**Kick-off: folding survey quadcopter with a slung magnetometer**

Geophysical contractors walk fields with magnetometers because their drones disturb the reading. We sell airframe components from our own tooling, and want to supply them a complete aircraft: a folding quadcopter that carries a magnetometer and a pick-up loop below it.

**Volume and cost.** 10,000 aircraft a year. Fewer buyers will take the sensor frame, but tool it for the same number. Factory cost: under €2,600 for the aircraft with batteries, and under €60 for the bare sensor frame.

**Aircraft**
- 895 mm class, measured diagonally between rotor axes.
- At most 10 kg at take-off with the survey gear.
- 45 N full thrust from each rotor; 20 minutes' hover with the gear.
- Batteries at 52.8 V when full, to suit customers' chargers, changed without tools.
- Arms and legs stow without tools.
- Obstacle sensing in all six directions.
- IP45, aircraft only.
- A hard landing puts 320 N on each side's ground contact.

**Survey gear**
- Slung load rated at 2.7 kg; a snatch pulls 135 N at the attachment, of which the loop's two sides take 58 N each.
- The load swings at least 40° fore, aft and sideways, and comes off without tools.
- Three-axis sensor at least 2 m from the aircraft.
- Loop of at least 35 turn-square-metres, in a frame no more than 1.3 m across, to lie flat in a van.
- No steel, carbon fibre or closed metal ring in the frame.
- Readings logged on board with position and time.

**Means.** In house we press, weld, machine, mould, die-cast, lay up composites and populate boards. Regular suppliers forge, extrude, investment-cast, print prototypes, wind motors, and make springs, rubber goods and battery packs.

## Design

**What the limits ask of the rotors**

At 10 kg each rotor holds up 24.5 N, and full thrust is 45 N. The 895 mm diagonal decides the propeller. With the motors at 366 mm and 310 mm from the centreline, front and rear rotors on one side stand about 594 mm apart at blade height. Propellers of 533 mm leave about 60 mm between their tips. Smaller ones would cost power in every minute of hover.

The disc is 0.223 m², so 45 N needs 412 W of ideal power. At 65% rotor efficiency that is 634 W, or 1.26 N m at 4,800 rpm. A 6009 outrunner gives 1.4 N m peak and 0.8 N m continuously; hover at 10 kg takes about 0.69 N m. It drives the propeller directly, so there is no gearbox to buy or service. The motors hang under the arm tips, which leaves the tops free for radio and positioning aerials.

**Twenty minutes from two packs**

At 10 kg, hover needs 166 W of ideal power a rotor. With 55% from battery to air that is 1.2 kW in all. Twenty minutes, using 80% of the charge, asks for 500 Wh. Two packs of twelve lithium-polymer cells give 2 × 274 = 548 Wh, at 52.8 V full.

One large pack would save a case and a board. But full thrust draws about 65 A, more than one 60 A battery connector may carry. Two packs share it, and sit on either side of a central spine. Each slides in from the tail on rails, and one bar on the spine, turned a quarter, holds both.

**An arm that folds but has no play**

Full thrust on a rear arm bends its hinge with 45 N × 295 mm = 13.3 N m. If the hinge pin took this alone, the 8 mm tongue would see 13.3 N m / 8 mm = 1.7 kN at its edges, and any wear would show at the rotor. So the pin only guides the fold. A captive sleeve screws onto the root and bears on a 30° cone of the arm's ferrule, which pulls two butt faces together. At the hinge its section, about 34 mm over 29 mm, sees 7 MPa. That allows moulded PA6-GF30, with thread, bore and cone cut in one chucking. The torque that keeps the faces shut at full thrust, even after the nylon has crept, is still to be worked out.

The arms are bought carbon tubes, 22 × 20 mm. At the ferrule's mouth the bending stress is 45 N × 253 mm / 331 mm³ = 34 MPa. The front hinges are rolled 22°, so that those arms rise as they fold and stow over the rear ones. All four roots are then one casting.

**Landing loads into a thin body**

A skid stands 131 mm outside the chassis wall, so 320 N gives 42 N m there. The leg socket has four M3 screws in two rows; each lower screw takes about 660 N. The 20 × 18 mm carbon strut sees 320 N × 96 mm / 270 mm³ = 114 MPa where its metal plug ends. A quarter-turn collar releases each leg.

The chassis is a die casting in aluminium A380, open below. Its walls are 4.5 mm thick at the arms and 3.5 mm at the legs, and its deck is 1.8 mm. Two cross ribs tie the side walls together. A chassis milled from solid would need no die, but most of the block would become chips, 10,000 times a year. The cost aim settles it. Casting asks for draft, and for machining only at seats and threads.

**Keeping the aircraft out of the reading**

A rigid boom would hold the sensor steadier, but 2 m of it would get in the way of landing and pass every vibration on. A 6 mm polyester line puts the sensor about 2.5 m below the suspension pin and 2.3 m below the skids. A small link with two crossed pins lets it swing both ways. At 40° sideways the line still clears the skid's tee by about 29 mm. The lower pin of the link is a ball lock pin, so the load comes off by hand.

The 3 mm belly plate spreads the 135 N to four chassis screws. Taking only the 46 mm strip between them, bending at the clevis is about 55 MPa, which 5052-H32, yielding at about 190 MPa, carries easily.

**A large loop for little money**

A bent hoop would be the neatest coil former, but needs a bending tool and has a joint to align. An octagon with 420 mm sides uses straight sawn PVC tube. It encloses 0.85 m²; a 50-core cable joined as 50 turns gives 42.6 turn-square-metres. Sixteen identical half shells make the eight corners, and four more make two tees. Solvent cement closes them, with no metal.

One 18 × 14 mm cross tube runs from tee to tee, straight through the hub. In a snatch it sees 58 N × 470 mm / 363 mm³ = 75 MPa. Phenolic laminate would cost less, but it breaks at roughly 100 MPa, and a broken frame falls on whoever is below. So the cross tube is bought in glass-epoxy, which stands over 200 MPa, at a higher price. The hub is bolted with nylon screws.

**Sealing, seeing and wiring**

Moulded PC-ABS covers close the body on 1.5 mm closed-cell foam, squeezed by about a third. The head shell and the spine, which hold the batteries' sockets and their lock, are PA6-GF30. Six stereo modules with rangers look forward, aft, left, right, up and down. A fan cools the vision processor through two vents covered with water-repellent mesh.

Supply pair, control lead and aerial cable pass through each hollow hinge and tube, sealed by slit rubber bungs. The speed controller sits in the cast tip housing, which takes its heat. The logger hangs under the belly plate, takes position and time from the positioning receiver, and reads the sensor through a push-pull plug.

**Order of building and service**

The spine, head shell and boards go on the chassis first, then the roots and arms. The harness is drawn through before the bungs go in. Each tip is built on the bench with motor and controller, then bonded to its tube on a peg that sets the rotor's angle. Propellers are balanced as units, and each comes off with two screws. The ring is laid in open half shells on a flat table, so that the winding can be threaded and spliced before closing.

**Check against the brief**

- Volume: served by cast, moulded, stamped and sawn parts. Cost: not costed, so neither €2,600 nor €60 is shown to be kept; both parts lists must be priced before release. The castings, the repeated ring corner and the phenolic mast serve it; the glass-epoxy cross tube does not.
- Diagonal: met, 895 mm.
- Take-off mass: met, 8.3 kg budgeted. A sum of part and wiring estimates comes nearer 8.9 kg; to be weighed.
- Thrust: 45 N by calculation; to be tested, after the blades' spin test. It is for seconds only, as it slightly exceeds the 30 A pack fuses and the 15 A arm fuses.
- Hover: about 28 minutes at 8.3 kg and 25 at 8.9 kg by calculation, with 20 W for the electronics; to be flown.
- Voltage, and batteries, arms, legs and load handled without tools: met.
- Six directions: met, with one module each way. The slung loop hangs in the lower one's view; how to mask it out has yet to be settled.
- IP45: to be tested; the vents are the doubtful place, and need baffles if jets get through their 0.3 mm mesh.
- Landing: to be tested by drops. With the load shared by a skid's two pads, the strut's 114 MPa is modest for carbon tube, which stands several hundred. On one pad alone, the 16 × 14 mm skid sees 320 N × 123 mm / 166 mm³, about 240 MPa, and the strut is twisted too. That case isn't shown to hold: skid, strut and joints must be checked against the tubes' rated strength, and thickened if they fall short.
- Slung load and snatch: met at the aircraft. The cross tube has the thinnest margin, 75 MPa against just over 200, and needs a pull test.
- Swing: met, 45° about either pin. At 45° sideways the line passes the skid's tee by only about 6 mm, the cable tied to it by about 4 mm on the right, and full swing about both pins at once can bring it onto a skid. The skids must stand wider, or get a smooth guard, before the gear flies.
- Sensor distance: met, 2.3 m below the skids with the line plumb, and about 2.1 m from the nearest propeller at 45° about one pin.
- Loop: met, 42.6 turn-square-metres; 1.14 m across.
- No steel, carbon or closed metal ring in the frame: met.
- Logging with position and time: met.

One danger remains. The load cannot be dropped in flight, which keeps the link simple but leaves a snagged line to the pilot, and that can bring the aircraft down on someone. The link needs a release that the pilot works by radio, with a sensor plug that pulls free as the line goes; this need is missed. Still to be worked out are a catch that opens under the full 135 N but never by itself, its sealed drive and wiring, and a plug that lets go even when the cable pulls at a slant. They add some mass and cost.

Moulded blades 4.2 mm thick near the root would see about 120 MPa there at full thrust, before centrifugal pull relieves them, while moist PA6-GF30 has a tensile strength of only about 110 MPa. So they are half as thick again there, 6.3 mm, which gives about 120 / 1.5² = 53 MPa for a little more drag. Their flat roots, 18 × 4.4 mm, see 22.5 N × 153 mm / 58 mm³ = 59 MPa at the hub's edge. The blades still need a spin test.

The model that follows still has the plain link and the latched sensor plug. No aircraft should be released before its blades have passed the spin test. The survey gear must also wait for the pilot's release, the wider or guarded skids and the cross tube's pull test.

design.py (build123d, millimetres) builds the pieces and their assembly, and ends with product, the parts list, where each made piece names the folder of its shop programs. Its other words: bodies: what moves as one, the first standing still; joins: how the copies of a body hold; joints: a tree, each at 0 in the pose drawn; flexible: thin and springy; stops: copies that meet at the end of a range; springs: their two ends; order: each copy with the way it comes from, and how far; show: about six seconds of the product at work; carries: the load of its use; yearly: how many are made in a year; spec: the ratings, loads, sizes and flows of such a product; drives: what moves each axis; tools: tool points with their payload; balances: it walks, flies, swims or balances; harnesses: wires and cables with their ends, holds and runs, cut to length. Part 1 of 4:

FILE: design.py
"""Folding survey quadcopter (895 mm class) with a magnetometer loop slung under it."""
import math

from build123d import *


# ---- Pose. Aircraft frame: origin on the suspension pin, nose toward -y, left side toward +x
HOVER = 2560  # suspension pin above the ground
NOSE_UP = 7
RING_HEADING = -14.5
PROP_HEADINGS = (55, 111, -42, 62)  # front left, front right, rear left, rear right

# ---- Walls
SKIN = 1.8  # moulded covers
CAST = 1.8  # die-cast walls
PCB = 1.6

# ---- Arms: (front, rear)
TIPS = ((366, -243, 73), (310, 344, 65))  # where tube axis and motor axis meet
ARM_HEADINGS = (-32, 47)
ARM_LENGTHS = (355, 375)  # chassis wall to motor axis
HINGE_ROLLS = (22, 0)  # the front arms rise as they fold, to stow over the rear ones
FOLDS = (126, 126)
DIHEDRAL = 3
TUBE_D, TUBE_BORE = 22, 20
ROOT_L, ROOT_D, ROOT_PILOT = 80, 25, 24
ROOT_FLANGE, ROOT_FLANGE_T, ROOT_BOLTS = 34, 3.5, 27
SLEEVE_X, SLEEVE_L, SLEEVE_D, SLEEVE_BAND, BAND_L = -26, 51, 36, 38, 14
SLEEVE_BORE, SLEEVE_NOSE, SLEEVE_TRAVEL = 29, 25, 44
THREAD_D, THREAD_PITCH, THREAD_L, THREAD_DEPTH, THREAD_ROOT = 32, 4, 9, 1.3, 1.7  # stub trapezoidal thread, 30 degrees
NUT_D, RELIEF_D, RELIEF_W = THREAD_D + 0.4, THREAD_D + 0.7, 4
NUT_BORE, NUT_START = NUT_D - 2 * THREAD_DEPTH, THREAD_PITCH / 2 + 0.1  # screwed tight: the play lies behind the loaded flanks
BARREL_D, BARREL_END, CONE = SLEEVE_BORE - 0.1, 18.5, 30  # the sleeve bears on the cone and draws the butt faces together
BARREL_STOCK, BUTT_STOCK = 0.3, 0.4
PIN_Y, PIN_D, KNUCKLE_R, TONGUE = 8.5, 4, 4.5, 8
PIN_PRESS = 0.02  # dowels' holes are reamed this much under size
BUSH_D, BUSH_FLANGE, BUSH_T = 5.5, 9.5, 0.75
BRAKE_T = 0.45  # a disc spring on each bush brakes the fold
FORK = TONGUE + 2 * (BUSH_T + BRAKE_T)
FERRULE_L, TUBE_START, FERRULE_TAIL = 42, 8, 24.6
SLEEVE_STOP = SLEEVE_X + SLEEVE_L + SLEEVE_TRAVEL - FERRULE_L  # beyond the ferrule
TUBE_PIN_X, TUBE_PIN_D, TUBE_PIN_L, PEG_X, PEG_D = 14.5, 2.5, 6, -39, 3  # a pin in the ferrule and a peg in the mount clock the motor
BUNG_L, BUNG_HOLE, WIRE_WAY, FERRULE_WAY_Y = 6, 5.8, 12.6, -2.9

# ---- Arm tip. Tip frame: x outward along the tube, z up the motor axis
POD = [(-29, -14), (-14, -23), (24, -23), (42, -19.5), (42, 19.5), (24, 23), (-14, 23), (-29, 14)]
POD_R, POD_BOTTOM, POD_FLOOR, POD_TOP = 7, -20, -17.5, 15
NECK_X, NECK_D, TUBE_END = -52, 26.5, -26
POD_EARS = [(x, s * y) for x, y in ((-42, 15.2), (-4, 25.4)) for s in (1, -1)]
EAR_LOW, EAR_HIGH = 6, 4
PINCH = 0.4  # gap beside the tube, so that the screws squeeze it
LENS_W, LENS_Z, LENS_X = 14, (-12, 11), 37.8
POST_SCREWS = [(13, 9), (13, -9)]
COAX_X = 30
POST_ROWS = [(POD_TOP, 6, 40, 18, 6), (24, 8, 39.8, 17.6, 6), (31, 22, 39.6, 17.3, 6), (89, 26.5, 38, 15.5, 4.5), (92, 28.5, 36.5, 13, 3)]  # z, x from, x to, half width, corner
POST_WALL = 1.4
PUCK_X, PUCK_D, PUCK_Z, PUCK_TOP = 22, 48, 21.5, 60
ESC_SIZE, ESC_AT, PHASE_PITCH = (48, 35), (10.5, 0, -12), 7
ESC_HOLES = [(-9.5, 14), (19, -12)]  # on the board
BRIDGE_X, BRIDGE_ROWS = -11.2, 12.4  # on the board: the phase leads, between two rows of transistors
HEAT_PAD, DOME_D, PILOT_L, PILOT_DEPTH = (7, 19, 2.5), 23, 2, 3.7  # a pad under each row leads its heat into a dome over the motor
DOME_TOP = ESC_AT[2] - HEAT_PAD[2]
LEAD_X, LEAD_HOLE, LEAD_BOOT = -21, 9, -13.5  # way of the phase leads

# ---- Motor 6009 and propeller 2110, in the tip frame
MOTOR_D, MOTOR_PILOT, MOTOR_PCD = 67, 18, 30  # motor face: four M3 on a 30 mm circle
MOTOR_SCREWS = [(sx * MOTOR_PCD / 8 ** 0.5, sy * MOTOR_PCD / 8 ** 0.5) for sx in (1, -1) for sy in (1, -1)]
BASE_UNDER, BASE_END, STATOR_SEAT = -25.5, -41, 20
STATOR_D, STATOR_H, STATOR_TOP, SLOTS, POLES = 60, 9, -30.5, 24, 28
SHAFT_D, BEARING_D, BEARING_W, BEARING_SEAT = 6, 15, 5, 14.99  # bearing 696
YOKE_BORE, BELL_RIM, BELL_FLOOR, BELL_FACE = 64.6, -43, -44, -49.5
SHAFT_TOP, SHAFT_END, SHAFT_COLLAR = POD_BOTTOM + 0.5, BELL_FACE - 3, 8
SHAFT_PRESS, SHAFT_SLIP = SHAFT_D + 0.03, SHAFT_D - 0.02  # in the bell; in the bearings, which are bonded while a wave washer preloads them
HUB_T, HUB_W, HUB_END_R, HUB_SCREW_Y = 9.5, 25, 7.5, 8.5
PIVOT_SEAT, PIVOT_MOUTH = 2, 5.6  # the blade screw's shoulder, not its thread, takes the blade's pull
PROP_D, PROP_PITCH, BLADE_PIVOT = 533, 254, 17
BLADE_ROOT_R, BLADE_ROOT_T, BLADE_WASHER, KEEPER_T, PIVOT_D = 9, 4.4, 0.8, 1.5, 5
BLADE_Z = BELL_FACE - HUB_T - BLADE_WASHER - BLADE_ROOT_T / 2
KEEPER_Z = BLADE_Z - BLADE_ROOT_T / 2 - BLADE_WASHER - KEEPER_T
BLADE_ROWS = [(30, 16, 5.0, 0), (38, 19, 6.3, 5), (52, 33, 5.4, 17), (72, 48, 4.4, 24), (97, 52, 3.8, 24), (130, 48, 3.2, 24), (170, 40, 2.6, 24),
              (210, 31, 2.1, 24), (240, 23, 1.7, 24), (257, 16, 1.4, 24), (PROP_D / 2, 8, 1.2, 24)]  # radius, chord, thickness, steepest angle

# ---- Chassis
RIM, DECK, FACET_T, CORNER_R = 24, 76, 4.5, 4
FACET_HALVES = (23, 21)
FLANK_T, BAY_R = 3.5, 3  # the middle bay's other side walls; inside corners
RIB_T, RIB_DRAFT, RIB_BLEND = 1.5, 1, 1.5  # two cross ribs tie the side walls against the bending of arms and legs
ARCH_HALF, ARCH_TOP, ARCH_SLOPE, ARCH_R = 22, 36, 30, 8  # wires pass under an arch in the rear rib
CHIN, CHASSIS_TAIL, TAIL_HALF = -114, 138, 51
TAIL_SLOT, TAIL_SLOT_Y = (46, 8), 131
BELLY_RIM, BELLY = 23, 14
GASKET_T, SPACER_D = 1.5, 4.5  # spacers carry the screws' force and leave the foam squeezed by a third
LEG_BOLT_Y, LEG_BOLT_Z = 17.5, (41, 67)
POWER_SIZE, POWER_Y, POWER_HOLES = (84, 78), 16, (74, 68)
UNDER_DECK = DECK - CAST - 8  # ends of the bosses that hang from the deck
RADIO_Y, RTK_Y, MODULE_SIZE, MODULE_HOLES = -78, 112, (56, 28, 7), 48
HEAD_SCREWS = [(s * x, y) for x, y in ((41, -88), (54, -46)) for s in (1, -1)]
SPINE_SCREWS = (0, 58, 116)
STACK_Y, STACK_HOLES, FLIGHT_Z, FLIGHT_SIZE, STANDOFF = -68, (52, 38), 82, (104, 48), 25
VISION_SIZE, SINK_BASE, SINK_H = (64, 46, 8), 3, 26
VISION_Z = FLIGHT_Z + PCB + STANDOFF
INERTIAL_SIZE, INERTIAL_HOLES, INERTIAL_Y, DAMPER_H = (40, 26), (32, 18), -7, 8  # it floats over the flight controller, tuned to 25 Hz
INERTIAL_MASS, BARO_FOAM, BARO_X = (22, 20, 4), (9, 11, 5), -13
LEAD_WAY_Y = -32.5  # battery leads go down here

# ---- Upper body
HALF_W, SEAM_Y, BULKHEAD_Y, TAIL_Y = 71.5, -95, -24, 146
ROOF_UNDER, ROOF_FLOOR, ROOF_SEAM, TOP, SHOULDER_R, TAIL_R = 172.6, 174.3, 182, 204, 20, 22
SIDE_DRAFT = 1
SEAL_GAP, SEAL_W = 0.95, 3.2  # foam under nose and top cover; their screw bosses keep the gap
NOSE_Y = -137
NOSE_ROWS = [(-104, 66, 76.7, 6, 70.5, 202, 22), (-128, 48, 84, 10, 65, 189, 22), (NOSE_Y, 40, 94, 10, 60, 180, 17)]  # y; half width, z and corner below; the same above
NOSE_SCREWS = [(s * 64.8, z) for z in (100, 150) for s in (1, -1)]
NOSE_POST, NOSE_INSERT, NOSE_PAD = 5.4, 3.5, 6
FRONT_EYES_Z, PILOT_Z, PILOT_HOLES = 155, 171, 21
WIDE_BASE, NARROW_BASE, EYE_BAR, EYE_DEPTH, EYE_D, EYE_HOLES, RANGER = 86, 64, 16, 8, 12, 36, (18, 8)
SIDE_EYES, FAN_AT = (-80, 131), (-49, 138)  # y, z
FAN_S, FAN_T, FAN_HOLES, MESH_T = 40, 10, 32, 0.2
TOP_EYES_Y, TOP_LAMPS_Y, BUTTON_Y, PORT_Y = 22, (56, 86), 113, -58
BELLY_EYES_Y, BELLY_LAMPS_Y, LAMP_HOLE, BUTTON_HOLE = 46, (84, 112), 14, 12
ROOF_SCREWS, ROOF_BOSS = [(s * 44, y) for y in (-8, 114) for s in (1, -1)], 186
TONGUE_X = 42

# ---- Batteries. Pack frame: x up, y aft, z across
PACK_L, PACK_H, PACK_W, PACK_X, PACK_RAIL = 165, 92, 64, 41, 2
SOCKET_FLANGE, SOCKET_SIZE, SOCKET_HOLES, SOCKET_KEY = 3.5, (14, 40), 50, 8.5
PACK_Y, PACK_Z = BULKHEAD_Y + SOCKET_FLANGE + PACK_L / 2, DECK + PACK_RAIL + PACK_H / 2
CELLS, CELL_T, CELL_W, CELL_L, TAB_L, TAB_Z = 12, 6.5, 58, 133, 8, 23
CELL_LINER, CELL_PAD, END_PAD, CELL_PAD_Z = (72, 125, 1.5), (18, 120, 6), (18, 66, 9), 18  # foam beds the cells and lets them swell
RECEPTACLE_L, CONTACTS, CONTACT_HOLE = 12, (-14, -3, 3, 14), 2.6
BMS_Y, BMS_SIZE = RECEPTACLE_L - PACK_L / 2, (80, 60)
CELL_Y = BMS_Y + PCB + TAB_L
TAB_PLACES = [((k - CELLS / 2) * 5.8, TAB_Z * (-1) ** k) for k in range(CELLS + 1)]
GAUGE_SIZE = (34, 9)
WELD_GROOVE = (0.9, 0.65)  # depth and half width
SPINE_HALF, SPINE_START, SPINE_END = 8.4, BULKHEAD_Y + 0.3, PACK_Y + PACK_L / 2 + 0.5
LOCK_L, LOCK_W, LOCK_H, LOCK_FLOOR = 52, 16.5, 11, 4
LUG_R, LUG_ARC, LUG_H, LOCK_SPRING_H = 5.4, 15, 1.8, 2  # the lock's two stops
DETENT, DETENT_LIFT = 0.4, 0.5  # battery lock and leg collars rise over a ridge to leave their place

# ---- Legs. Leg frame: origin in the socket's mouth, z up the strut
SKID_AT, SPLAY, LEG_L = (202, 0, -191), 28, 232
STRUT_D, SKID_D, SKID_L, PAD_D, PAD_L = 20, 16, 316, 26, 34
LEG_BARREL, LEG_FLATS, LEG_BORE, LEG_GROOVE, LEG_PIN_Z, LEG_FLANGE_T = 27, 23.2, 18, 6, 18, 5
LIP, LIP_PLAY = 3, 0.6
STRUT_PIN_Z, STRUT_KEY = -12, (3, 4)  # a pin in the plug and a rib in the tee clock the skid
PLUG_FLANGE, PLUG_L, PLUG_TAIL, LEG_BORE_L, LEG_MOUTH = 3, 21, 28, 23.5, 19.2

# ---- Suspension and logger
PLATE_T, PLATE_R, PLATE_WINDOW_D = 3, 5, 18
PLATE_Z = BELLY - PLATE_T
CLEVIS_W, CLEVIS_L, CLEVIS_BOLTS, CLEVIS_FOOT = 25, 22, (34, 15), 3
LINK_W, LINK_T, LINK_DROP, SWIVEL_D, SWIVEL_PLAY = 17, 12, 17, 6, 1
LINE_D = 6
LOGGER_Y, LOGGER_SIZE = -66, (84, 62, 25)
LOGGER_FLOOR = PLATE_Z - LOGGER_SIZE[2]
LOGGER_EARS = [(sx * 46, LOGGER_Y + sy * 18) for sx in (1, -1) for sy in (1, -1)]
LOGGER_PCB, LOGGER_PCB_AT, LOGGER_HOLES = (52, 52), (13, LOGGER_Y, LOGGER_FLOOR + 7), 44
PLUG_AT, FEED_AT, FEED_D = (-27, -80), (-27, -52), 10

# ---- Sensor frame. Ring frame: origin in the hub, x along the cross member
SIDES, SIDE_L, RING_TUBE, RING_WALL, FITTING_D = 8, 420, 32, 1.2, 37
APOTHEM = SIDE_L / 2 / math.tan(math.pi / SIDES)
RING_R = SIDE_L / 2 / math.sin(math.pi / SIDES)
CORNER_L, TEE_HALF, SOCKET_L, TEE_BRANCH = 55, 95, 30, 55
CROSS_D, CROSS_WALL, MAST_D, MAST_WALL = 18, 2, 16, 1.5
CROSS_L = 2 * round(APOTHEM - TEE_BRANCH + SOCKET_L - 0.5)
WINDING_D, SPLICE_D, SPLICE_L = 10, 22, 100
HUB_D, HUB_NECK, HUB_CAP_H, MAST_FOOT, MAST_L, MAST_PIN = 56, 46, 29, 31, 237, 15
HUB_EARS = [(sx * 37, sy * 16) for sx in (1, -1) for sy in (1, -1)]
SENSOR_LEAD, SENSOR_Z, SENSOR_H, LOOP_WAY_X, LOOP_WAY_D = (-11, 11), 10, 14, 8, 3
RING_Z = FITTING_D / 2
LOWER_PIN = RING_Z + MAST_FOOT + MAST_L + MAST_PIN
LINE_L = HOVER - LINK_DROP - LOWER_PIN

# ---- Connectors, on their boards: x, y and turn
FULL_VOLTS = 52.8
LINK_A = ["+5V", "+5V_RADIO", "+5V_AUX", "GND", "GND", "GND", "+24V", "+24V_PORT", "M1", "M2", "M3", "M4"]
LINK_B = ["SCL1", "SDA1", "SCL2", "SDA2", "RTK_TX", "RTK_RX", "BEACON", "LAMP"]
SENSOR_NETS = ["+5V", "GND", "BX", "BY", "BZ", "LOOP", "ZERO"]
RTK_NETS, PAYLOAD_NETS = ["+5V_RTK", "RTK_TX", "RTK_RX", "GND", "NMEA", "PPS"], ["PAYLOAD", "GND", "NMEA", "PPS"]
RADIO_NETS, PORT_NETS = ["+5V_RADIO", "RADIO_TX", "RADIO_RX", "GND"], ["VBUS", "USB_DM", "USB_DP", "GND", "DETECT"]
INERTIAL_NETS = ["+3V3", "GND", "SCK", "MOSI", "MISO", "CS_IMU1", "CS_IMU2", "CS_BARO1", "CS_BARO2"]
PROBE_NETS = ["TS2", "CELL4", None, "TS3", "CELL8"]
POWER_PLUGS = {"J1": (-24, -23, 0), "J2": (24, -23, 0), "J3": (-8, -21, 0), "J4": (8, -21, 0), "J5": (-22, 6, 0), "J6": (22, 6, 0),
               "J7": (-39, -23, -90), "J8": (39, -23, 90), "J9": (-39, 12, -90), "J10": (39, 12, 90), "J11": (-39, -12, -90), "J12": (39, -12, 90),
               "J13": (-10, -36, 0), "J14": (9, -36, 0), "J15": (0, 36, 180), "J16": (-16, 36, 180), "J17": (39, 0, 90)}
FLIGHT_PLUGS = {"J1": (11, 19, 0), "J2": (-11, 19, 0), "J3": (0, 11, 0), "J4": (46, -2, 90), "J5": (46, 14, 90), "J6": (-46, 10, 90), "J7": (-46, -8, 90), "J8": (36, -8, 90)}
ESC_PLUGS = {"J1": (7, -14), "J2": (BRIDGE_X, 0), "J3": (5, 13.6)}
LOGGER_PLUGS = {"J1": (-21, 12), "J2": (-21, -10), "J3": (17.2, 10.5)}
GAUGE_PLUG, PROBE_PLUG, INERTIAL_PLUG = (31, 10), (-31, 13), (8, 0)

X, Y, Z = Vector(1, 0, 0), Vector(0, 1, 0), Vector(0, 0, 1)
CUT = Mode.SUBTRACT


# ---- Sketches and plain features
def tan(degrees):
    return math.tan(math.radians(degrees))


def heading(degrees):
    return Vector(math.cos(math.radians(degrees)), math.sin(math.radians(degrees)), 0)


def grid(dx, dy, x=0, y=0):
    return [(x + sx * dx / 2, y + sy * dy / 2) for sx in (1, -1) for sy in (1, -1)]


def pair(pitch):
    return [(pitch / 2, 0), (-pitch / 2, 0)]


def oblong(x0, x1, y0, y1):
    return [(x0, y0), (x1, y0), (x1, y1), (x0, y1)]


def both_sides(half):
    return half + [(-x, y) for x, y in reversed(half)]


def inset(points, by):
    """An anticlockwise outline moved inward; by is one distance, or one for each side."""
    by = by if isinstance(by, list) else [by] * len(points)
    lines = []
    for a, b, d in zip(points, points[1:] + points[:1], by):
        n = Vector(a[1] - b[1], b[0] - a[0]).normalized()
        lines.append((n.X, n.Y, n.X * a[0] + n.Y * a[1] + d))
    return [((c * e - b * f) / (a * e - b * d), (a * f - c * d) / (a * e - b * d)) for (a, b, c), (d, e, f) in zip(lines[-1:] + lines, lines)]


def outline(points, radius=0, plane=Plane.XY):
    """A polygon with round corners; radius is one size, or one for each corner."""
    corners = [Vector(*p) for p in points]
    if not radius:
        return plane * Face(Wire.make_polygon(corners))
    radii, arcs = radius if isinstance(radius, list) else [radius] * len(corners), []
    for a, b, c, r in zip(corners[-1:] + corners, corners, corners[1:] + corners[:1], radii):
        u, v = (a - b).normalized(), (c - b).normalized()
        half = math.acos(u.dot(v)) / 2
        arcs.append((b + u * (r / math.tan(half)), b + (u + v).normalized() * (r / math.sin(half) - r), b + v * (r / math.tan(half))))
    edges = [e for p, q in zip(arcs, arcs[1:] + arcs[:1]) for e in (Edge.make_three_point_arc(*p), Edge.make_line(p[2], q[0]))]
    return plane * Face(Wire(edges))


def levels(points, radius, rows, plane=Plane.XY):
    """Sections of a drafted body: rows of (height, inset)."""
    return [outline(inset(points, d), radius and max(radius - d, 1.5), plane.offset(z)) for z, d in rows]


def drafted(points, radius, z0, z1, draft=1.5, plane=Plane.XY):
    return levels(points, radius, [(z0, 0), (z1, abs(z1 - z0) * tan(draft))], plane)


def about_z(points):
    """A half section of (radius, z), to revolve about Z."""
    return outline(points, plane=Plane.XZ)


def about_x(points):
    """A half section of (x, radius), to revolve about X."""
    return outline([(x, -r) for x, r in points])


def rod(at, way, d, length, draft=0):
    plane = Plane(Vector(at), z_dir=way)
    return Solid.make_cone(d / 2, d / 2 - length * tan(draft), length, plane) if draft else Solid.make_cylinder(d / 2, length, plane)


def block(x0, x1, y0, y1, z0, z1):
    return Solid.make_box(abs(x1 - x0), abs(y1 - y0), abs(z1 - z0), Plane((min(x0, x1), min(y0, y1), min(z0, z1))))


def posts(places, z0, z1, d, draft=0):
    """Bosses or holes along z, d across at z0."""
    return [rod((x, y, z0), Z if z1 > z0 else -Z, d, abs(z1 - z0), draft) for x, y in places]


def spot(place, x=0, y=0, z=0):
    return (place * Pos(x, y, z)).position


def aim(place, way):
    return spot(place, *way) - place.position


# ---- Frames
AIR = Pos(0, 0, HOVER) * Rot(-NOSE_UP, 0, 0)
RING = Pos(0, 0, RING_Z) * Rot(0, 0, RING_HEADING)
FLIP, ALONG_X, ALONG_Y = Rot(180, 0, 0), Rot(0, 90, 0), Rot(-90, 0, 0)
ARMS = [(0, 1), (0, -1), (1, 1), (1, -1)]  # (front or rear, side)
ARM_NAMES = ["front left", "front right", "rear left", "rear right"]
HANDS = (-1, 1, 1, -1)  # 1 turns anticlockwise, seen from above
HEADINGS = [ARM_HEADINGS[k] if side > 0 else 180 - ARM_HEADINGS[k] for k, side in ARMS]
TIP_FRAMES = [Pos(side * TIPS[k][0], *TIPS[k][1:]) * Rot(0, 0, a) * Rot(0, -DIHEDRAL, 0) for (k, side), a in zip(ARMS, HEADINGS)]
HINGE_FRAMES = [tip * Pos(ROOT_L - ARM_LENGTHS[k], 0, 0) * Rot(HINGE_ROLLS[k] if (side > 0) != k else 180 - HINGE_ROLLS[k], 0, 0) for (k, side), tip in zip(ARMS, TIP_FRAMES)]
ROOT_FRAMES = [hinge * Pos(-ROOT_L, 0, 0) * ALONG_X for hinge in HINGE_FRAMES]  # on the chassis wall, z outward
SLEEVE_FRAME = Pos(SLEEVE_X, 0, 0) * ALONG_X  # in the hinge frame
LEG_FRAME = Pos(*SKID_AT) * Rot(0, -SPLAY, 0) * Pos(0, 0, LEG_L)
LEFT_RIGHT = [Rot(0, 0, 0), Rot(0, 0, 180)]


def facet(k):
    """The ends, at the rim, of the wall that carries a left arm."""
    centre = ROOT_FRAMES[2 * k].position
    centre += heading(ARM_HEADINGS[k]) * (centre.Z - RIM) * tan(DIHEDRAL)
    return [tuple(centre + heading(ARM_HEADINGS[k] + 90) * s * FACET_HALVES[k])[:2] for s in (-1, 1)]


WAIST = facet(1)[0][0]
CHASSIS_PLAN = both_sides([(36, CHIN), (facet(0)[0][0], -97), *facet(0), (WAIST, -26), *facet(1), (TAIL_HALF, 97), (TAIL_HALF, CHASSIS_TAIL - 8), (TAIL_HALF - 8, CHASSIS_TAIL)])
CHASSIS_WALLS = [FACET_T if k in (2, 5, 13, 16) else FLANK_T if k in (1, 3, 4, 14, 15, 17) else CAST for k in range(len(CHASSIS_PLAN))]
BAYS = [(0, 1, 18, 19), (*range(1, 7), *range(13, 19)), tuple(range(6, 14))]  # the plan's corners before, between and behind the cross ribs
REAR_RIB_Y = facet(1)[1][1]
COLUMN_IN = 4.3
BRACKET_SCREWS = grid(2 * (WAIST - COLUMN_IN), 2 * LEG_BOLT_Y)
BELLY_SCREWS = [(0, CHIN + COLUMN_IN), (0, CHASSIS_TAIL - COLUMN_IN)]
WAIST_FRAME = Pos(WAIST, 0, RIM) * Rot(0, 90 - DIHEDRAL, 0)  # on the left wall: x down it, z outward
LEG_BOLTS = [(RIM - z, s * LEG_BOLT_Y) for z in LEG_BOLT_Z for s in (1, -1)]
POWER_SCREWS = grid(*POWER_HOLES, y=POWER_Y)
MODULE_SCREWS = [(s * MODULE_HOLES / 2, y) for y in (RADIO_Y, RTK_Y) for s in (1, -1)]
STACK_SCREWS = grid(*STACK_HOLES, y=STACK_Y)
ROOF_PLAN = oblong(-HALF_W, HALF_W, NOSE_Y, TAIL_Y)


def guides(start, end, flare=2):
    """Plans of the ribs on both sides of each pack's rail; they open out toward the tail."""
    ribs = [(s * PACK_X + d * (PACK_RAIL + 1.35), d * flare) for s in (1, -1) for d in (1, -1)]
    return [[(x - 1, start), (x + 1, start), (x + 1, end - 10), (x + 1 + out, end), (x - 1 + out, end), (x - 1, end - 10)] for x, out in ribs]


def side_x(z):
    return HALF_W + (z - ROOF_SEAM) * tan(SIDE_DRAFT)


def side_frame(side, y, z):
    """On the inner face of a side wall: z outward, x upright."""
    return Pos(side * side_x(z), y, z) * Rot(0, side * (90 + SIDE_DRAFT), 0) * Pos(0, 0, -SKIN)


FRONT_EYES = Pos(0, NOSE_Y + SKIN, FRONT_EYES_Z) * Rot(90, 0, 0)
PILOT_EYE = Pos(0, NOSE_Y + SKIN, PILOT_Z) * Rot(90, 0, 0)
TOP_EYES = Pos(0, TOP_EYES_Y, TOP - SKIN)
BELLY_EYES = Pos(0, BELLY_EYES_Y, BELLY + SKIN) * FLIP
REAR_EYES = Pos(0, TAIL_Y - 3.5, ROOF_FLOOR + EYE_BAR / 2) * ALONG_Y
FLANK_EYES = [side_frame(s, *SIDE_EYES) for s in (1, -1)]
VENT_FRAMES = [side_frame(s, *FAN_AT) * Pos(0, 0, -MESH_T) for s in (1, -1)]
FAN_FRAME = VENT_FRAMES[0]
PACK_FRAMES = [Pos(s * PACK_X, PACK_Y, PACK_Z) * Rot(0, -90, 0) for s in (1, -1)]
BMS_FRAME = Pos(0, BMS_Y, 0) * ALONG_Y
POWER_FRAME = Pos(0, POWER_Y, UNDER_DECK) * Rot(0, 180, 0)
LAMP_FRAMES = [[Pos(0, above, TOP), Pos(0, below, BELLY) * FLIP] for above, below in zip(TOP_LAMPS_Y, BELLY_LAMPS_Y)]  # beacons, auxiliary lamps


def eye_windows(place, base):
    """Openings for the two lenses and the ranger of a stereo module."""
    lenses = posts(pair(base), -0.5, 6, EYE_D + 0.3, -1)
    ranger = Solid.make_loft([f.outer_wire() for f in drafted(oblong(-RANGER[0] / 2 - 0.15, RANGER[0] / 2 + 0.15, -RANGER[1] / 2 - 0.15, RANGER[1] / 2 + 0.15), 2, -0.5, 6, -1)], True)
    return [place * s for s in (*lenses, ranger)]


def eye_bosses(place, pitch=EYE_HOLES):
    return [place * s for s in posts(pair(pitch), -6, 0.5, 4.8, -1)]


def eye_pilots(place, pitch=EYE_HOLES):
    return [place * s for s in posts(pair(pitch), -6, 0, 1.75)]


# ---- Body
def tail_slot():
    return drafted(oblong(-TAIL_SLOT[0] / 2, TAIL_SLOT[0] / 2, DECK - 2 - TAIL_SLOT[1], DECK - 2), 3, -TAIL_SLOT_Y, -CHASSIS_TAIL - 40, -2, Plane.XZ)


def bay_section(corners, z):
    """A bay's room; a side that skips corners of the plan is a cross rib."""
    ribs = [(b - a) % len(CHASSIS_PLAN) > 1 for a, b in zip(corners, corners[1:] + corners[:1])]
    by = [RIB_T / 2 + (z - RIM) * tan(RIB_DRAFT) if rib else CHASSIS_WALLS[k] + (z - RIM) * tan(DIHEDRAL) for k, rib in zip(corners, ribs)]
    radii = [RIB_BLEND if ribs[k] or ribs[k - 1] else BAY_R for k in range(len(corners))]
    return outline(inset([CHASSIS_PLAN[k] for k in corners], by), radii, Plane.XY.offset(z))


def make_chassis(machined=True):
    lean = (DECK - RIM) * tan(DIHEDRAL)
    with BuildPart() as chassis:
        loft([outline(inset(CHASSIS_PLAN, d), CORNER_R, Plane.XY.offset(z)) for z, d in ((RIM, 2 * tan(DIHEDRAL) - 0.02), (RIM + 2, 2 * tan(DIHEDRAL)), (DECK, lean))], ruled=True)
        with BuildPart(mode=CUT):
            for corners in BAYS:
                with BuildPart():
                    loft([bay_section(corners, z) for z in (RIM, DECK - CAST)], ruled=True)
                    fillet(edges().group_by(Axis.Z)[-1], 1.2)
            add(posts(BRACKET_SCREWS + BELLY_SCREWS, RIM - 1, DECK, 7.2, -0.7), mode=CUT)
            add(posts(POWER_SCREWS + MODULE_SCREWS, UNDER_DECK, DECK, 6.5, -3), mode=CUT)
            add(posts(HEAD_SCREWS, DECK - 6, DECK, 6.5, -3), mode=CUT)
            loft(drafted(oblong(-TAIL_SLOT[0] / 2 - 2, TAIL_SLOT[0] / 2 + 2, TAIL_SLOT_Y - CAST, CHASSIS_TAIL + 4), 2, DECK - 4 - TAIL_SLOT[1], DECK, -2), ruled=True, mode=CUT)
        loft(tail_slot(), ruled=True, mode=CUT)
        arch = both_sides([(ARCH_HALF + (ARCH_TOP - BELLY) * tan(ARCH_SLOPE), BELLY), (ARCH_HALF, ARCH_TOP)])
        extrude(outline(arch, ARCH_R, Plane.XZ.offset(-REAR_RIB_Y)), RIB_T, both=True, mode=CUT)
        add(posts(STACK_SCREWS, FLIGHT_Z, DECK - 1, 6.5, -3))
        for guide in guides(BULKHEAD_Y + 4, 72) + guides(100, 127):
            loft(drafted(guide, 0, DECK - 0.5, DECK + PACK_RAIL - 0.2, 4), ruled=True)
        for opening in (oblong(-21, 21, -62, -28), *(oblong(s * PACK_X - 10, s * PACK_X + 10, LEAD_WAY_Y - 7, LEAD_WAY_Y + 5) for s in (1, -1))):  # cable ways
            loft(drafted(opening, 3, DECK - CAST - 0.5, DECK + 0.5, 5), ruled=True, mode=CUT)
        if machined:
            for root in ROOT_FRAMES:
                add([root * s for s in posts([(0, 0)], 1, -7, ROOT_PILOT) + posts(grid(ROOT_BOLTS, ROOT_BOLTS), 1, -6.5, 3)], mode=CUT)
            add([turn * WAIST_FRAME * s for turn in LEFT_RIGHT for s in posts(LEG_BOLTS, 1, -10, 3)], mode=CUT)
            add(posts(BRACKET_SCREWS + BELLY_SCREWS, RIM, RIM + 9, 3) + posts(POWER_SCREWS + MODULE_SCREWS, UNDER_DECK, UNDER_DECK + 7.5, 3), mode=CUT)
            add(posts(HEAD_SCREWS, DECK, DECK - 7, 3) + posts(STACK_SCREWS, FLIGHT_Z, DECK - 3, 3) + posts([(0, y) for y in SPINE_SCREWS], DECK, DECK - 3, 3.2), mode=CUT)
    return chassis.part


def make_belly_gasket():
    with BuildPart() as gasket:
        with BuildSketch():
            add(outline(CHASSIS_PLAN, CORNER_R))
            with BuildSketch(mode=CUT):
                add(outline(inset(CHASSIS_PLAN, 3.2), 3))
                with Locations(*BRACKET_SCREWS, *BELLY_SCREWS):
                    Circle(5.4, mode=CUT)
            with Locations(*BRACKET_SCREWS, *BELLY_SCREWS):
                Circle(SPACER_D / 2, mode=CUT)
        extrude(amount=GASKET_T)
    return gasket.part


def make_belly_cover():
    rim = BELLY_RIM
    with BuildPart() as cover:
        loft([outline(inset(CHASSIS_PLAN, d), CORNER_R, Plane.XY.offset(z)) for z, d in ((rim, 0), (BELLY + 5, 0.3), (BELLY, 5))], ruled=True)
        loft([outline(inset(CHASSIS_PLAN, d), 3, Plane.XY.offset(z)) for z, d in ((rim, SKIN), (BELLY + 5.7, SKIN + 0.3), (BELLY + SKIN, 5.8))], ruled=True, mode=CUT)
        add(posts(BRACKET_SCREWS + BELLY_SCREWS, rim, BELLY + 5, 7.2, -0.5) + posts(BRACKET_SCREWS + BELLY_SCREWS, BELLY + 5, BELLY, 7.2 + 8 * tan(0.5)))
        add(eye_bosses(BELLY_EYES))
        add(posts(BRACKET_SCREWS + BELLY_SCREWS, BELLY, rim, SPACER_D + 0.2, -0.5) + eye_pilots(BELLY_EYES) + eye_windows(BELLY_EYES, NARROW_BASE), mode=CUT)
        add(posts([(0, y) for y in BELLY_LAMPS_Y], BELLY, BELLY + 3, LAMP_HOLE + 0.2) + posts([FEED_AT], BELLY, BELLY + 3, FEED_D), mode=CUT)
        add(posts(LOGGER_EARS + grid(*CLEVIS_BOLTS), BELLY, BELLY + 0.6, 5, 30), mode=CUT)  # room for the bracket's screw tips
    return cover.part


def head_section(z, wall):
    """The head shell's outside (wall 0) or its room, which is open to the front."""
    back = BULKHEAD_Y - (wall and wall + (ROOF_FLOOR - z) * tan(0.5) - 0.2)
    return outline(oblong(wall - side_x(z), side_x(z) - wall, SEAM_Y - wall, back), plane=Plane.XY.offset(z))


def socket_windows():
    w, h = SOCKET_SIZE[0] / 2 + 0.2, SOCKET_SIZE[1] / 2 + 0.2
    windows = [block(x - w, x + w, BULKHEAD_Y - 3, BULKHEAD_Y + 1, PACK_Z - h, PACK_Z + h) for x in (PACK_X, -PACK_X)]
    return windows + [rod((x, BULKHEAD_Y + 1, z), -Y, 2.9, 4) for x, z in grid(2 * PACK_X, SOCKET_HOLES, y=PACK_Z)]


def make_head_shell():
    with BuildPart() as shell:
        loft([head_section(z, 0) for z in (DECK, ROOF_SEAM)], ruled=True)
        with BuildPart(mode=CUT):
            loft([head_section(z, SKIN) for z in (DECK + 2, ROOF_SEAM)], ruled=True)
            for s in (1, -1):  # posts for the nose screws
                loft(drafted(oblong(s * 70 - 9.6, s * 70 + 9.6, SEAM_Y - 9, SEAM_Y + NOSE_POST), 0, DECK, NOSE_SCREWS[-1][1] + 5, 0.5), ruled=True, mode=CUT)
        extrude(outline(both_sides([(side_x(z) - SKIN, z) for z in (ROOF_FLOOR, ROOF_SEAM)]), plane=Plane.XZ.offset(-BULKHEAD_Y)), 4, dir=-Y, mode=CUT)  # cable way to the roof
        way = [(31, SEAM_Y + 3.5), (31, LEAD_WAY_Y - 7), (PACK_X + 10, LEAD_WAY_Y - 7), (PACK_X + 10, LEAD_WAY_Y + 5)]
        loft(drafted(both_sides(way), 0, DECK + 2, DECK, 2), ruled=True, mode=CUT)
        add(posts(HEAD_SCREWS, DECK, DECK + 2, 3.4) + [rod((x, SEAM_Y, z), Y, NOSE_INSERT, NOSE_POST) for x, z in NOSE_SCREWS], mode=CUT)
        for s, eyes in zip((1, -1), FLANK_EYES):
            add(eye_windows(eyes, NARROW_BASE) + [eyes * h for h in posts(pair(EYE_HOLES), -1, 3, 2.4)], mode=CUT)
            with BuildSketch(Plane(side_frame(s, *FAN_AT))):  # air outlet on the left, inlet on the right
                with GridLocations(4.6, 1, 7, 1):
                    SlotOverall(25, 2.6, rotation=90)
            extrude(amount=3, both=True, mode=CUT)
        add([FAN_FRAME * h for h in posts(grid(FAN_HOLES, FAN_HOLES), -1, 3, 3.4)] + socket_windows(), mode=CUT)
    return shell.part


def nose_sections(wall=0):
    rows = [(SEAM_Y - SEAL_GAP, side_x(DECK), DECK + 0.3, 3, side_x(ROOF_SEAM), TOP, SHOULDER_R), *NOSE_ROWS]
    shifts = ((0, 1.05), (0.2, 1.1), (0.4, 1.1), (1, 0.5))  # the wall is measured square to each slope
    return [outline(inset([(-a, low), (a, low), (b, high), (-b, high)], wall * side), [r - wall, r - wall, q - wall, q - wall], Plane.XZ.offset(-y - wall * back))
            for (y, a, low, r, b, high, q), (back, side) in zip(rows, shifts)]


def nose_wells(d, start):
    return [rod((x, SEAM_Y - start, z), -Y, d, 40, -1) for x, z in NOSE_SCREWS]


def make_nose_cover():
    face = Plane.XZ.offset(-NOSE_Y)
    with BuildPart() as nose:
        loft(nose_sections(), ruled=True)
        with BuildPart(mode=CUT):
            loft(nose_sections(SKIN), ruled=True)
            add(nose_wells(8.6, -1), mode=CUT)
        add([FRONT_EYES * s for s in posts(pair(WIDE_BASE), 1, 4.2, 18.5, 20)] + [PILOT_EYE * rod((0, 0, 1), Z, 18, 3.2, 20)])  # lens hoods
        loft(drafted(both_sides([(27, 103), (37, 141)]), 5, 0.5, -0.5, 40, face), ruled=True, mode=CUT)  # sunk shield
        add(eye_bosses(FRONT_EYES) + eye_bosses(PILOT_EYE, PILOT_HOLES) + [rod((x, SEAM_Y, z), -Y, NOSE_PAD, SEAL_GAP + 0.3, -5) for x, z in NOSE_SCREWS])
        add(eye_windows(FRONT_EYES, WIDE_BASE) + eye_pilots(FRONT_EYES) + eye_pilots(PILOT_EYE, PILOT_HOLES) + [PILOT_EYE * rod((0, 0, -0.5), Z, EYE_D + 0.3, 6, -1)], mode=CUT)
        add(nose_wells(5, 2) + [rod((x, SEAM_Y, z), -Y, 2.9, 3) for x, z in NOSE_SCREWS], mode=CUT)
    return nose.part


def make_nose_gasket():
    rim = both_sides([(side_x(DECK), DECK), (HALF_W, TOP)])
    with BuildPart() as gasket:
        with BuildSketch():
            add(outline(rim, [3, SHOULDER_R, SHOULDER_R, 3]))
            add(outline(inset(rim, SEAL_W), [1, SHOULDER_R - SEAL_W, SHOULDER_R - SEAL_W, 1]), mode=CUT)
            with Locations(*NOSE_SCREWS):
                Circle(NOSE_PAD / 2 + 0.2, mode=CUT)
        extrude(amount=GASKET_T)
    return gasket.part


def make_roof_gasket():
    # from the nose to a lens of the rear camera
    with BuildPart() as gasket:
        with BuildSketch():
            add(outline(ROOF_PLAN, TAIL_R))
            add(outline(inset(ROOF_PLAN, SEAL_W), TAIL_R - SEAL_W), mode=CUT)
            add(outline(oblong((NARROW_BASE + EYE_D) / 2, HALF_W + 1, SEAM_Y, TAIL_Y + 1)), mode=Mode.INTERSECT)
        extrude(amount=GASKET_T)
    return gasket.part


def make_tail_gasket():
    # from that lens to the ranger
    with BuildPart() as gasket:
        extrude(outline(oblong(RANGER[0] / 2, (NARROW_BASE - EYE_D) / 2, TAIL_Y - SEAL_W, TAIL_Y)), GASKET_T)
    return gasket.part


def roof_dome(wall=0):
    with BuildPart() as dome:
        loft(levels(ROOF_PLAN, TAIL_R, [(ROOF_SEAM + SEAL_GAP, wall), (TOP - wall, wall)]), ruled=True)
        fillet(dome.edges().group_by(Axis.Z)[-1], SHOULDER_R - wall)
    return dome.part


def tongue_step():
    under = TOP - SEAL_W - 0.2
    return outline([(SEAM_Y, TOP + 1), (SEAM_Y - 10, TOP + 1), (SEAM_Y - 10, under - 1), (SEAM_Y - 6.5, under), (SEAM_Y, under)], plane=Plane.YZ)


def make_top_cover():
    with BuildPart() as cover:
        add(roof_dome())
        with BuildPart(mode=CUT):
            add(roof_dome(SKIN))
            add(posts(ROOF_SCREWS, ROOF_BOSS, TOP, 9.4, -1), mode=CUT)
            for y in (-84, -34, 40, 72):  # roof ribs
                loft(drafted(oblong(-80, 80, y - 0.6, y + 0.6), 0, TOP, TOP - 7, 1), ruled=True, mode=CUT)
        split(bisect_by=Plane.XZ.offset(-SEAM_Y), keep=Keep.BOTTOM)
        for x in (TONGUE_X, -TONGUE_X):  # the nose's sloping roof wedges these tongues down
            with BuildPart():
                loft(drafted(oblong(x - 0.7, x + 0.7, SEAM_Y - 8.5, -84), 0, TOP - 1, TOP - 10, 1), ruled=True)
                extrude(tongue_step(), HALF_W, both=True, mode=CUT)
        add(eye_bosses(TOP_EYES))
        add(posts(ROOF_SCREWS, ROOF_BOSS + 2, TOP + 1, 6.2, -1) + posts(ROOF_SCREWS, ROOF_BOSS, TOP, 3.2), mode=CUT)
        add(eye_windows(TOP_EYES, NARROW_BASE) + eye_pilots(TOP_EYES) + eye_windows(REAR_EYES, NARROW_BASE), mode=CUT)
        add(posts([(0, y) for y in (*TOP_LAMPS_Y, PORT_Y)], TOP, TOP - 2, LAMP_HOLE + 0.2) + posts([(0, BUTTON_Y)], TOP, TOP - 2, BUTTON_HOLE + 0.2), mode=CUT)
    return cover.part


def make_roof_tray():
    with BuildPart() as tray:
        loft(levels(ROOF_PLAN, TAIL_R, [(ROOF_UNDER, 1.2), (ROOF_SEAM - 1.5, 0.02), (ROOF_SEAM, 0)]), ruled=True)
        loft(levels(ROOF_PLAN, TAIL_R, [(ROOF_FLOOR, SKIN + 1), (ROOF_SEAM, SKIN)]), ruled=True, mode=CUT)
        split(bisect_by=Plane.XZ.offset(-BULKHEAD_Y), keep=Keep.BOTTOM)
        for guide in guides(BULKHEAD_Y + 4, TAIL_Y - 5):
            loft(drafted(guide, 0, ROOF_UNDER + 0.5, ROOF_UNDER - PACK_RAIL, 4), ruled=True)
        add(posts(ROOF_SCREWS, ROOF_BOSS, ROOF_FLOOR - 0.5, 6, -1))
        add(posts(ROOF_SCREWS, ROOF_BOSS, ROOF_FLOOR + 1, 2.3) + posts([(0, y) for y in SPINE_SCREWS], ROOF_UNDER, ROOF_FLOOR, 3.2) + eye_windows(REAR_EYES, NARROW_BASE), mode=CUT)
    return tray.part


def make_spine():
    # the web between the batteries
    bays = (SPINE_START, 30, 88, SPINE_END - 2)
    with BuildPart() as spine:
        lean = SPINE_HALF * tan(0.5)
        loft(levels(oblong(SPINE_START, SPINE_END, DECK, ROOF_UNDER), 0, [(-SPINE_HALF, lean), (0, 0), (SPINE_HALF, lean)], Plane.YZ), ruled=True)
        for y0, y1 in zip(bays, bays[1:]):
            for s in (1, -1):
                loft(drafted(oblong(y0 + 2, y1, DECK + 2, ROOF_UNDER - 2), 4, s * SPINE_HALF, s * SKIN / 2, 1, Plane.YZ), ruled=True, mode=CUT)
        screws = [(0, y) for y in SPINE_SCREWS]
        add(posts(screws, DECK + 1, DECK + 12, 6) + posts(screws, ROOF_UNDER - 1, ROOF_UNDER - 12, 6) + [rod((0, SPINE_END - 1, PACK_Z), -Y, 9.5, 11)])
        with BuildSketch(Plane((0, SPINE_END - 1, PACK_Z), x_dir=X, z_dir=Y)):  # stop lugs of the lock
            for a in (90, 270):
                SlotArc(Edge.make_circle(LUG_R, start_angle=a - LUG_ARC, end_angle=a + LUG_ARC), 2)
        extrude(amount=1 + LUG_H)
        add(posts(screws, DECK, DECK + 10, 2.3) + posts(screws, ROOF_UNDER, ROOF_UNDER - 10, 2.3) + [rod((0, SPINE_END, PACK_Z), -Y, 5, 10)], mode=CUT)
    return spine.part


def make_battery_lock():
    bar = oblong(-LOCK_L / 2, LOCK_L / 2, -LOCK_W / 2, LOCK_W / 2)
    with BuildPart() as lock:
        loft(levels(bar, 6, [(0, 0), (LOCK_H - 1.5, 0.3), (LOCK_H, 1.5)]), ruled=True)
        with BuildPart(mode=CUT):
            loft(drafted(inset(bar, 2.1), 4, 0, LOCK_H - 2.2), ruled=True)
            add(posts([(0, 0)], 0, LOCK_H, 16, -1), mode=CUT)
        add(posts([(0, 0)], 0, LOCK_H, PIVOT_D + 0.2) + posts([(0, 0)], LOCK_FLOOR, LOCK_H, 10.6, -1), mode=CUT)
        with BuildPart(mode=CUT):  # a quarter turn round the lugs, with a ridge between shut and open
            with BuildSketch():
                for a in (90, 270):
                    SlotArc(Edge.make_circle(LUG_R, start_angle=a - 88 - LUG_ARC, end_angle=a - 2 + LUG_ARC), 2.5)
            extrude(amount=LUG_H + DETENT)
            extrude(Rot(0, 0, 45) * outline(both_sides([(0.7, LUG_H - DETENT), (2.2, LUG_H + 0.6)]), plane=Plane.YZ), LUG_R + 2, both=True, mode=CUT)
    return lock.part


def sink_section():
    half = VISION_SIZE[1] / 2
    fins = [p for k in range(3, -4, -1) for p in ((k * 4.8 + 0.8, SINK_BASE), (k * 4.8 + 0.5, SINK_H), (k * 4.8 - 0.5, SINK_H), (k * 4.8 - 0.8, SINK_BASE))]
    return [(-half, 0), (half, 0), (half, SINK_BASE), *fins, (-half, SINK_BASE)]


def make_heat_sink():
    with BuildPart() as sink:
        extrude(outline(sink_section(), plane=Plane.YZ), VISION_SIZE[0] / 2, both=True)
        add(posts(grid(*STACK_HOLES), 0, SINK_BASE, 3.4), mode=CUT)
    return sink.part


# ---- Batteries
PACK_PLAN = both_sides([(PACK_H / 2, -PACK_L / 2), (PACK_H / 2, PACK_L / 2 - 8), (PACK_H / 2 - 8, PACK_L / 2)])


def pack_sections(wall=0):
    half = PACK_W / 2
    return levels(PACK_PLAN, 6, [(0, wall), (half - 4 - 0.4 * wall, 0.5 + wall), (half - wall, 4 + 0.5 * wall)])


def pack_notches():
    """Half openings for the receptacle and the gauge."""
    return [drafted(oblong(-high / 2 - 0.25, high / 2 + 0.25, y - 3, y + 3), 0, 0, wide / 2 + 0.1, 1) for (high, wide), y in ((SOCKET_SIZE[::-1], -PACK_L / 2), (GAUGE_SIZE, PACK_L / 2))]


def weld_bead(side, z, half):
    """The tongue on one flange, or the groove in the other."""
    return drafted(oblong(side * PACK_H / 2 - half, side * PACK_H / 2 + half, 12 - PACK_L / 2 - half, PACK_L / 2 - 19 + half), 0, 0, z, 10)


def make_battery_shell():
    with BuildPart() as shell:
        loft(pack_sections(), ruled=True)
        loft(drafted(oblong(-PACK_H / 2 - PACK_RAIL, PACK_H / 2 + PACK_RAIL, 7 - PACK_L / 2, PACK_L / 2 - 14), 2, 0, PACK_RAIL, 1), ruled=True)  # weld flange and rail
        with BuildPart(mode=CUT):
            loft(pack_sections(SKIN), ruled=True)
            for x in (-32, 32):  # slots for the board
                for y in (BMS_Y - 0.8, BMS_Y + PCB + 0.8):
                    loft(drafted(oblong(x - 4, x + 4, y - 0.7, y + 0.7), 0, PACK_W / 2 - 1, PACK_W / 2 - 4, 1), ruled=True, mode=CUT)
            loft(drafted(oblong(-36, 36, CELL_Y - 1.5, CELL_Y - 0.1), 0, PACK_W / 2 - 1, TAB_Z + 3.5, 1), ruled=True, mode=CUT)  # keeps the cells' weight off their tabs
        loft(weld_bead(1, -0.8, 0.6), ruled=True)
        for notch in (*pack_notches(), weld_bead(-1, *WELD_GROOVE)):
            loft(notch, ruled=True, mode=CUT)
        for k in range(5):  # finger grip
            loft(drafted(oblong(-26, 26, 42 + 6 * k, 45.5 + 6 * k), 0, PACK_W / 2 + 0.1, PACK_W / 2 - 0.4, 40), ruled=True, mode=CUT)
    return shell.part


def make_cell_stack():
    with BuildPart() as stack:
        with BuildSketch(Plane.XZ.offset(-CELL_Y)):
            with GridLocations(CELL_T, 1, CELLS, 1):
                RectangleRounded(CELL_T - 0.2, CELL_W, 1.5)
            Rectangle(CELL_T * (CELLS - 1), CELL_W - 4)
        extrude(amount=-CELL_L)
        add([block(x - 1.5, x + 1.5, CELL_Y - TAB_L, CELL_Y, z - 3, z + 3) for x, z in TAB_PLACES])
    return stack.part


def make_pad(size):
    with BuildPart() as pad:
        Box(*size, align=(Align.CENTER, Align.CENTER, Align.MIN))
    return pad.part


def make_pack_receptacle():
    with BuildPart() as part:
        add(block(-SOCKET_SIZE[1] / 2, SOCKET_SIZE[1] / 2, 0, RECEPTACLE_L, -SOCKET_SIZE[0] / 2, SOCKET_SIZE[0] / 2))
        add([block(x - 0.5, x + 0.5, 0, 9, -4.2, 4.2) for x in CONTACTS] + [rod((SOCKET_KEY, 0, 0), Y, 4.4, 11)], mode=CUT)
    return part.part


def make_battery_socket():
    w, h = SOCKET_SIZE[0] / 2, SOCKET_SIZE[1] / 2
    with BuildPart() as part:
        add(block(-h, h, -15, 0, -w, w))
        extrude(outline(oblong(-h - 9, h + 9, -w - 2, w + 2), 3, Plane.XZ), SOCKET_FLANGE)
        add([block(x - 0.5, x + 0.5, 0, 8, -4, 4) for x in CONTACTS])
        add(rod((SOCKET_KEY, 0, 0), Y, 4, 10.5, 3))  # guides the pack, and stops one that is upside down short of the blades
        add([rod((s * SOCKET_HOLES / 2, 0, 0), -Y, 2.5, SOCKET_FLANGE) for s in (1, -1)], mode=CUT)
    return part.part


def make_charge_gauge():
    with BuildPart() as gauge:
        with BuildSketch():
            RectangleRounded(GAUGE_SIZE[0] + 6, GAUGE_SIZE[1] + 5, 1)
        extrude(amount=-1.5)
        with BuildSketch():
            Rectangle(*GAUGE_SIZE)
        extrude(amount=2)
        add(posts([(11, 0)], 2, 2.6, 7) + posts([(3 - 5 * k, 0) for k in range(4)], 2, 2.2, 2.5))
    return gauge.part


# ---- Boards
def board(size, holes, d, radius=3):
    with BuildPart() as part:
        with BuildSketch():
            RectangleRounded(*size, radius)
            with Locations(*holes):
                Circle(d / 2, mode=CUT)
        extrude(amount=PCB)
    return part.part


def make_power_board():
    return board(POWER_SIZE, grid(*POWER_HOLES), 3.2)


def make_flight_controller():
    return board(FLIGHT_SIZE, grid(*STACK_HOLES) + grid(*INERTIAL_HOLES, y=INERTIAL_Y), 3.2)


def make_inertial_board():
    return board(INERTIAL_SIZE, grid(*INERTIAL_HOLES), 3.2)


def make_damper():
    half = DAMPER_H / 2
    outside = [(4, 1), (2.8, half), (1.6, half), (1.6, half + PCB), (2.6, half + PCB), (1.4, half + PCB + 1.5)]
    section = [*outside, (0.7, half + PCB + 1.5), (0.7, half - 0.6), (2.3, half - 0.6), (3.4, 0.8)]
    with BuildPart() as damper:
        revolve(about_z(section + [(r, -z) for r, z in reversed(section)]), Axis.Z)
    return damper.part


def make_speed_controller():
    (supply_x, supply_y), (phase_x, _) = ESC_PLUGS["J1"], ESC_PLUGS["J2"]
    with BuildPart() as part:
        add(board(ESC_SIZE, ESC_HOLES, 2.2))
        add(posts([(supply_x + x, supply_y) for x in (-3, 3)], 0, PCB, 2.15) + posts([(phase_x, k * PHASE_PITCH) for k in (-1, 0, 1)], 0, PCB, 1.6), mode=CUT)
    return part.part

def make_battery_board():
    return board(BMS_SIZE, [(x, 0) for x in CONTACTS], CONTACT_HOLE)


def make_logger_board():
    return board(LOGGER_PCB, grid(LOGGER_HOLES, LOGGER_HOLES), 2.7)


# ---- Bought electronics
def screw_seats(pitch):
    places = [(pitch / 2, 0), (-pitch / 2, 0)]
    return posts(places, 0, -EYE_DEPTH, 2.4) + posts(places, 0, -6, 5.4)


def make_stereo_module(base):
    eyes = [(base / 2, 0), (-base / 2, 0)]
    with BuildPart() as module:
        with BuildSketch():
            SlotCenterToCenter(base, EYE_BAR)
        extrude(amount=-EYE_DEPTH)
        with BuildSketch():
            RectangleRounded(*RANGER, 2)
        extrude(amount=2.4)
        add(posts(eyes, 0, 3.5, EYE_D))
        add(posts(eyes, 3.5, 2.3, EYE_D - 2, 60) + screw_seats(EYE_HOLES), mode=CUT)
    return module.part


def make_pilot_camera():
    with BuildPart() as camera:
        with BuildSketch():
            RectangleRounded(PILOT_HOLES + 8, 14, 3)
        extrude(amount=-EYE_DEPTH)
        add(posts([(0, 0)], -14, 4, EYE_D))
        add(posts([(0, 0)], 4, 2.8, EYE_D - 2, 60) + screw_seats(PILOT_HOLES), mode=CUT)
    return camera.part


def make_lamp(d, high):
    with BuildPart() as lamp:
        revolve(about_z([(0, -6), (LAMP_HOLE / 2, -6), (LAMP_HOLE / 2, 0), (d / 2, 0), (d / 2 - high / 8, high), (0, high)]), Axis.Z)
        fillet(lamp.edges().group_by(Axis.Z)[-1], high / 2)
    return lamp.part


def make_power_button():
    with BuildPart() as button:
        revolve(about_z([(0, -9), (BUTTON_HOLE / 2, -9), (BUTTON_HOLE / 2, 0), (8, 0), (7, 1.5), (5, 1.5), (5, 2.2), (0, 2.2)]), Axis.Z)
    return button.part


def make_service_port():
    with BuildPart() as port:
        revolve(about_z([(0, -10), (LAMP_HOLE / 2, -10), (LAMP_HOLE / 2, 0), (10, 0), (9, 2), (0, 2)]), Axis.Z)
        with BuildSketch(Plane.XY.offset(2)):  # USB Type-C receptacle
            SlotOverall(8.34, 2.56)
            Rectangle(6.7, 0.7, mode=CUT)
        extrude(amount=-6.2, mode=CUT)
    return port.part


def make_module(size, holes):
    # a shielded module
    with BuildPart() as module:
        with BuildSketch():
            RectangleRounded(*size[:2], 3)
            with Locations(*holes):
                Circle(1.6, mode=CUT)
        extrude(amount=size[2])
    return module.part


def make_fan_frame():
    with BuildPart() as frame:
        with BuildSketch():
            RectangleRounded(FAN_S, FAN_S, 3.4)
            Circle(18.7, mode=CUT)
            with Locations(*grid(FAN_HOLES, FAN_HOLES)):
                Circle(1.75, mode=CUT)
        extrude(amount=-FAN_T)
        with BuildSketch():
            Circle(10.5)
            with PolarLocations(14.5, 4):
                Rectangle(9.5, 3)
        extrude(amount=-2)
        add(posts([(0, 0)], -2, -7, 6))
    return frame.part


def make_vent_mesh():
    # its 0.3 mm openings are left out
    with BuildPart() as mesh:
        with BuildSketch():
            RectangleRounded(FAN_S, FAN_S, 3.4)
            with Locations(*grid(FAN_HOLES, FAN_HOLES)):
                Circle(1.7, mode=CUT)
        extrude(amount=MESH_T)
    return mesh.part


def make_fan_rotor():
    with BuildPart() as rotor:
        add(posts([(0, 0)], -2.4, 0.5 - FAN_T, 21))
        with Locations((0, 0, -6)), PolarLocations(13.6, 7):
            Box(8, 9, 0.8, rotation=(38, 0, 0))
        add(posts([(0, 0)], -2, -7, 6.06), mode=CUT)
    return rotor.part


# ---- Arm hinge. Hinge frame: x outward, the pin along z, the arm folds toward +y
def fold_relief(way):
    """All that lies beyond a knuckle and its butt face as cast, with the wedge that closes when the arm is folded."""
    pin, stop = Y * PIN_Y, heading(90 + way * FOLDS[0] / 2)
    far, foot = pin + stop * 26, pin + Vector(way * BUTT_STOCK, -math.sqrt(KNUCKLE_R ** 2 - BUTT_STOCK ** 2))
    sides = Wire.make_polygon([pin + stop * KNUCKLE_R, far, (way * 30, far.Y), (way * 30, -20), (foot.X, -20), foot], close=False)
    return Face(Wire([*sides.edges(), Edge.make_three_point_arc(foot, pin + X * way * KNUCKLE_R, pin + stop * KNUCKLE_R)]))


def cone_x(d):
    """Where the ferrule's cone, and the sleeve's seat on it, have that diameter."""
    return BARREL_END + (BARREL_D - d) / 2 / tan(CONE)


def thread_grooves(root, way, start):
    """The turns of a right-hand groove about z; it opens outward (way 1) or inward from its root's radius, and passes +x at start."""
    deep = THREAD_DEPTH + 0.3
    half, mouth = THREAD_ROOT / 2, THREAD_ROOT / 2 + deep * tan(15)
    section = about_z([(root, -half), (root + way * deep, -mouth), (root + way * deep, mouth), (root, half)])
    turn = Solid.sweep(section, Edge.make_helix(THREAD_PITCH, THREAD_PITCH, root), is_frenet=True)
    return [Pos(0, 0, start + k * THREAD_PITCH) * turn for k in range(-1, 3)]


def crown(thick, at):
    """The section of a cast flange, drafted from its middle; it has that thickness at its screws."""
    return [(-30, -1), (30, -1), *((u, thick + (at - abs(u)) * tan(0.6)) for u in (30, 0, -30))]


def root_bore():
    return about_x([(-ROOT_L - 4, 0), (-ROOT_L - 4, TUBE_BORE / 2 + 0.1), (-6, 9), (-6, 0)])


def make_hinge_root(machined=True):
    stock = 0 if machined else BARREL_STOCK
    r, collar, fork = BARREL_D / 2 + stock, THREAD_D / 2 + stock, FORK / 2 - stock
    foot, neck, thread_end = ROOT_D / 2 + 1.5, ROOT_D / 2 - 0.8, SLEEVE_X + THREAD_L
    with BuildPart() as root:
        revolve(about_x([(-ROOT_L - 4, 0), (-ROOT_L - 4, ROOT_PILOT / 2 - 0.5), (-ROOT_L - 3.5, ROOT_PILOT / 2 - 0.2), (-ROOT_L + 1, ROOT_PILOT / 2 - 0.2), (-ROOT_L + 1, foot),
                         (ROOT_FLANGE_T - ROOT_L + 0.5, foot), (9 - ROOT_L, ROOT_D / 2), (SLEEVE_X - THREAD_D / 2 + neck, neck), (SLEEVE_X + stock, collar), (thread_end, collar),
                         (thread_end + 1.5, r), (KNUCKLE_R + 1, r), (KNUCKLE_R + 1, 0)]), Axis.X)
        half = ROOT_FLANGE / 2
        with BuildPart():
            extrude(outline(both_sides([(half - 0.2, -half), (half, 0), (half - 0.2, half)]), [3.3, 10, 3.3] * 2, Plane.YZ.offset(-ROOT_L)), ROOT_FLANGE_T + 1)
            extrude(outline(crown(ROOT_FLANGE_T, ROOT_BOLTS / 2), plane=Plane((-ROOT_L, 0, 0), x_dir=Z, z_dir=Y)), 20, both=True, mode=Mode.INTERSECT)
        extrude(fold_relief(1), 20, both=True, taper=-0.8, mode=CUT)
        add(block(-KNUCKLE_R - 0.5, 10, 0, 20, -fork, fork), mode=CUT)
        revolve(root_bore(), Axis.X, mode=CUT)
        add(rod((1, -2.5, 0), -X, WIRE_WAY, 8, 3), mode=CUT)  # wire way
        if machined:
            for groove in thread_grooves(THREAD_D / 2 - THREAD_DEPTH, 1, 0):
                add(SLEEVE_FRAME * groove, mode=CUT)
            add(block(0, 1, -20, PIN_Y - KNUCKLE_R, -20, 20), mode=CUT)  # butt face
            add(posts([(0, PIN_Y)], -15, 15, PIN_D - PIN_PRESS) + [rod((-ROOT_L, y, z), X, 3.4, ROOT_FLANGE_T + 1) for y, z in grid(ROOT_BOLTS, ROOT_BOLTS)], mode=CUT)
    return root.part
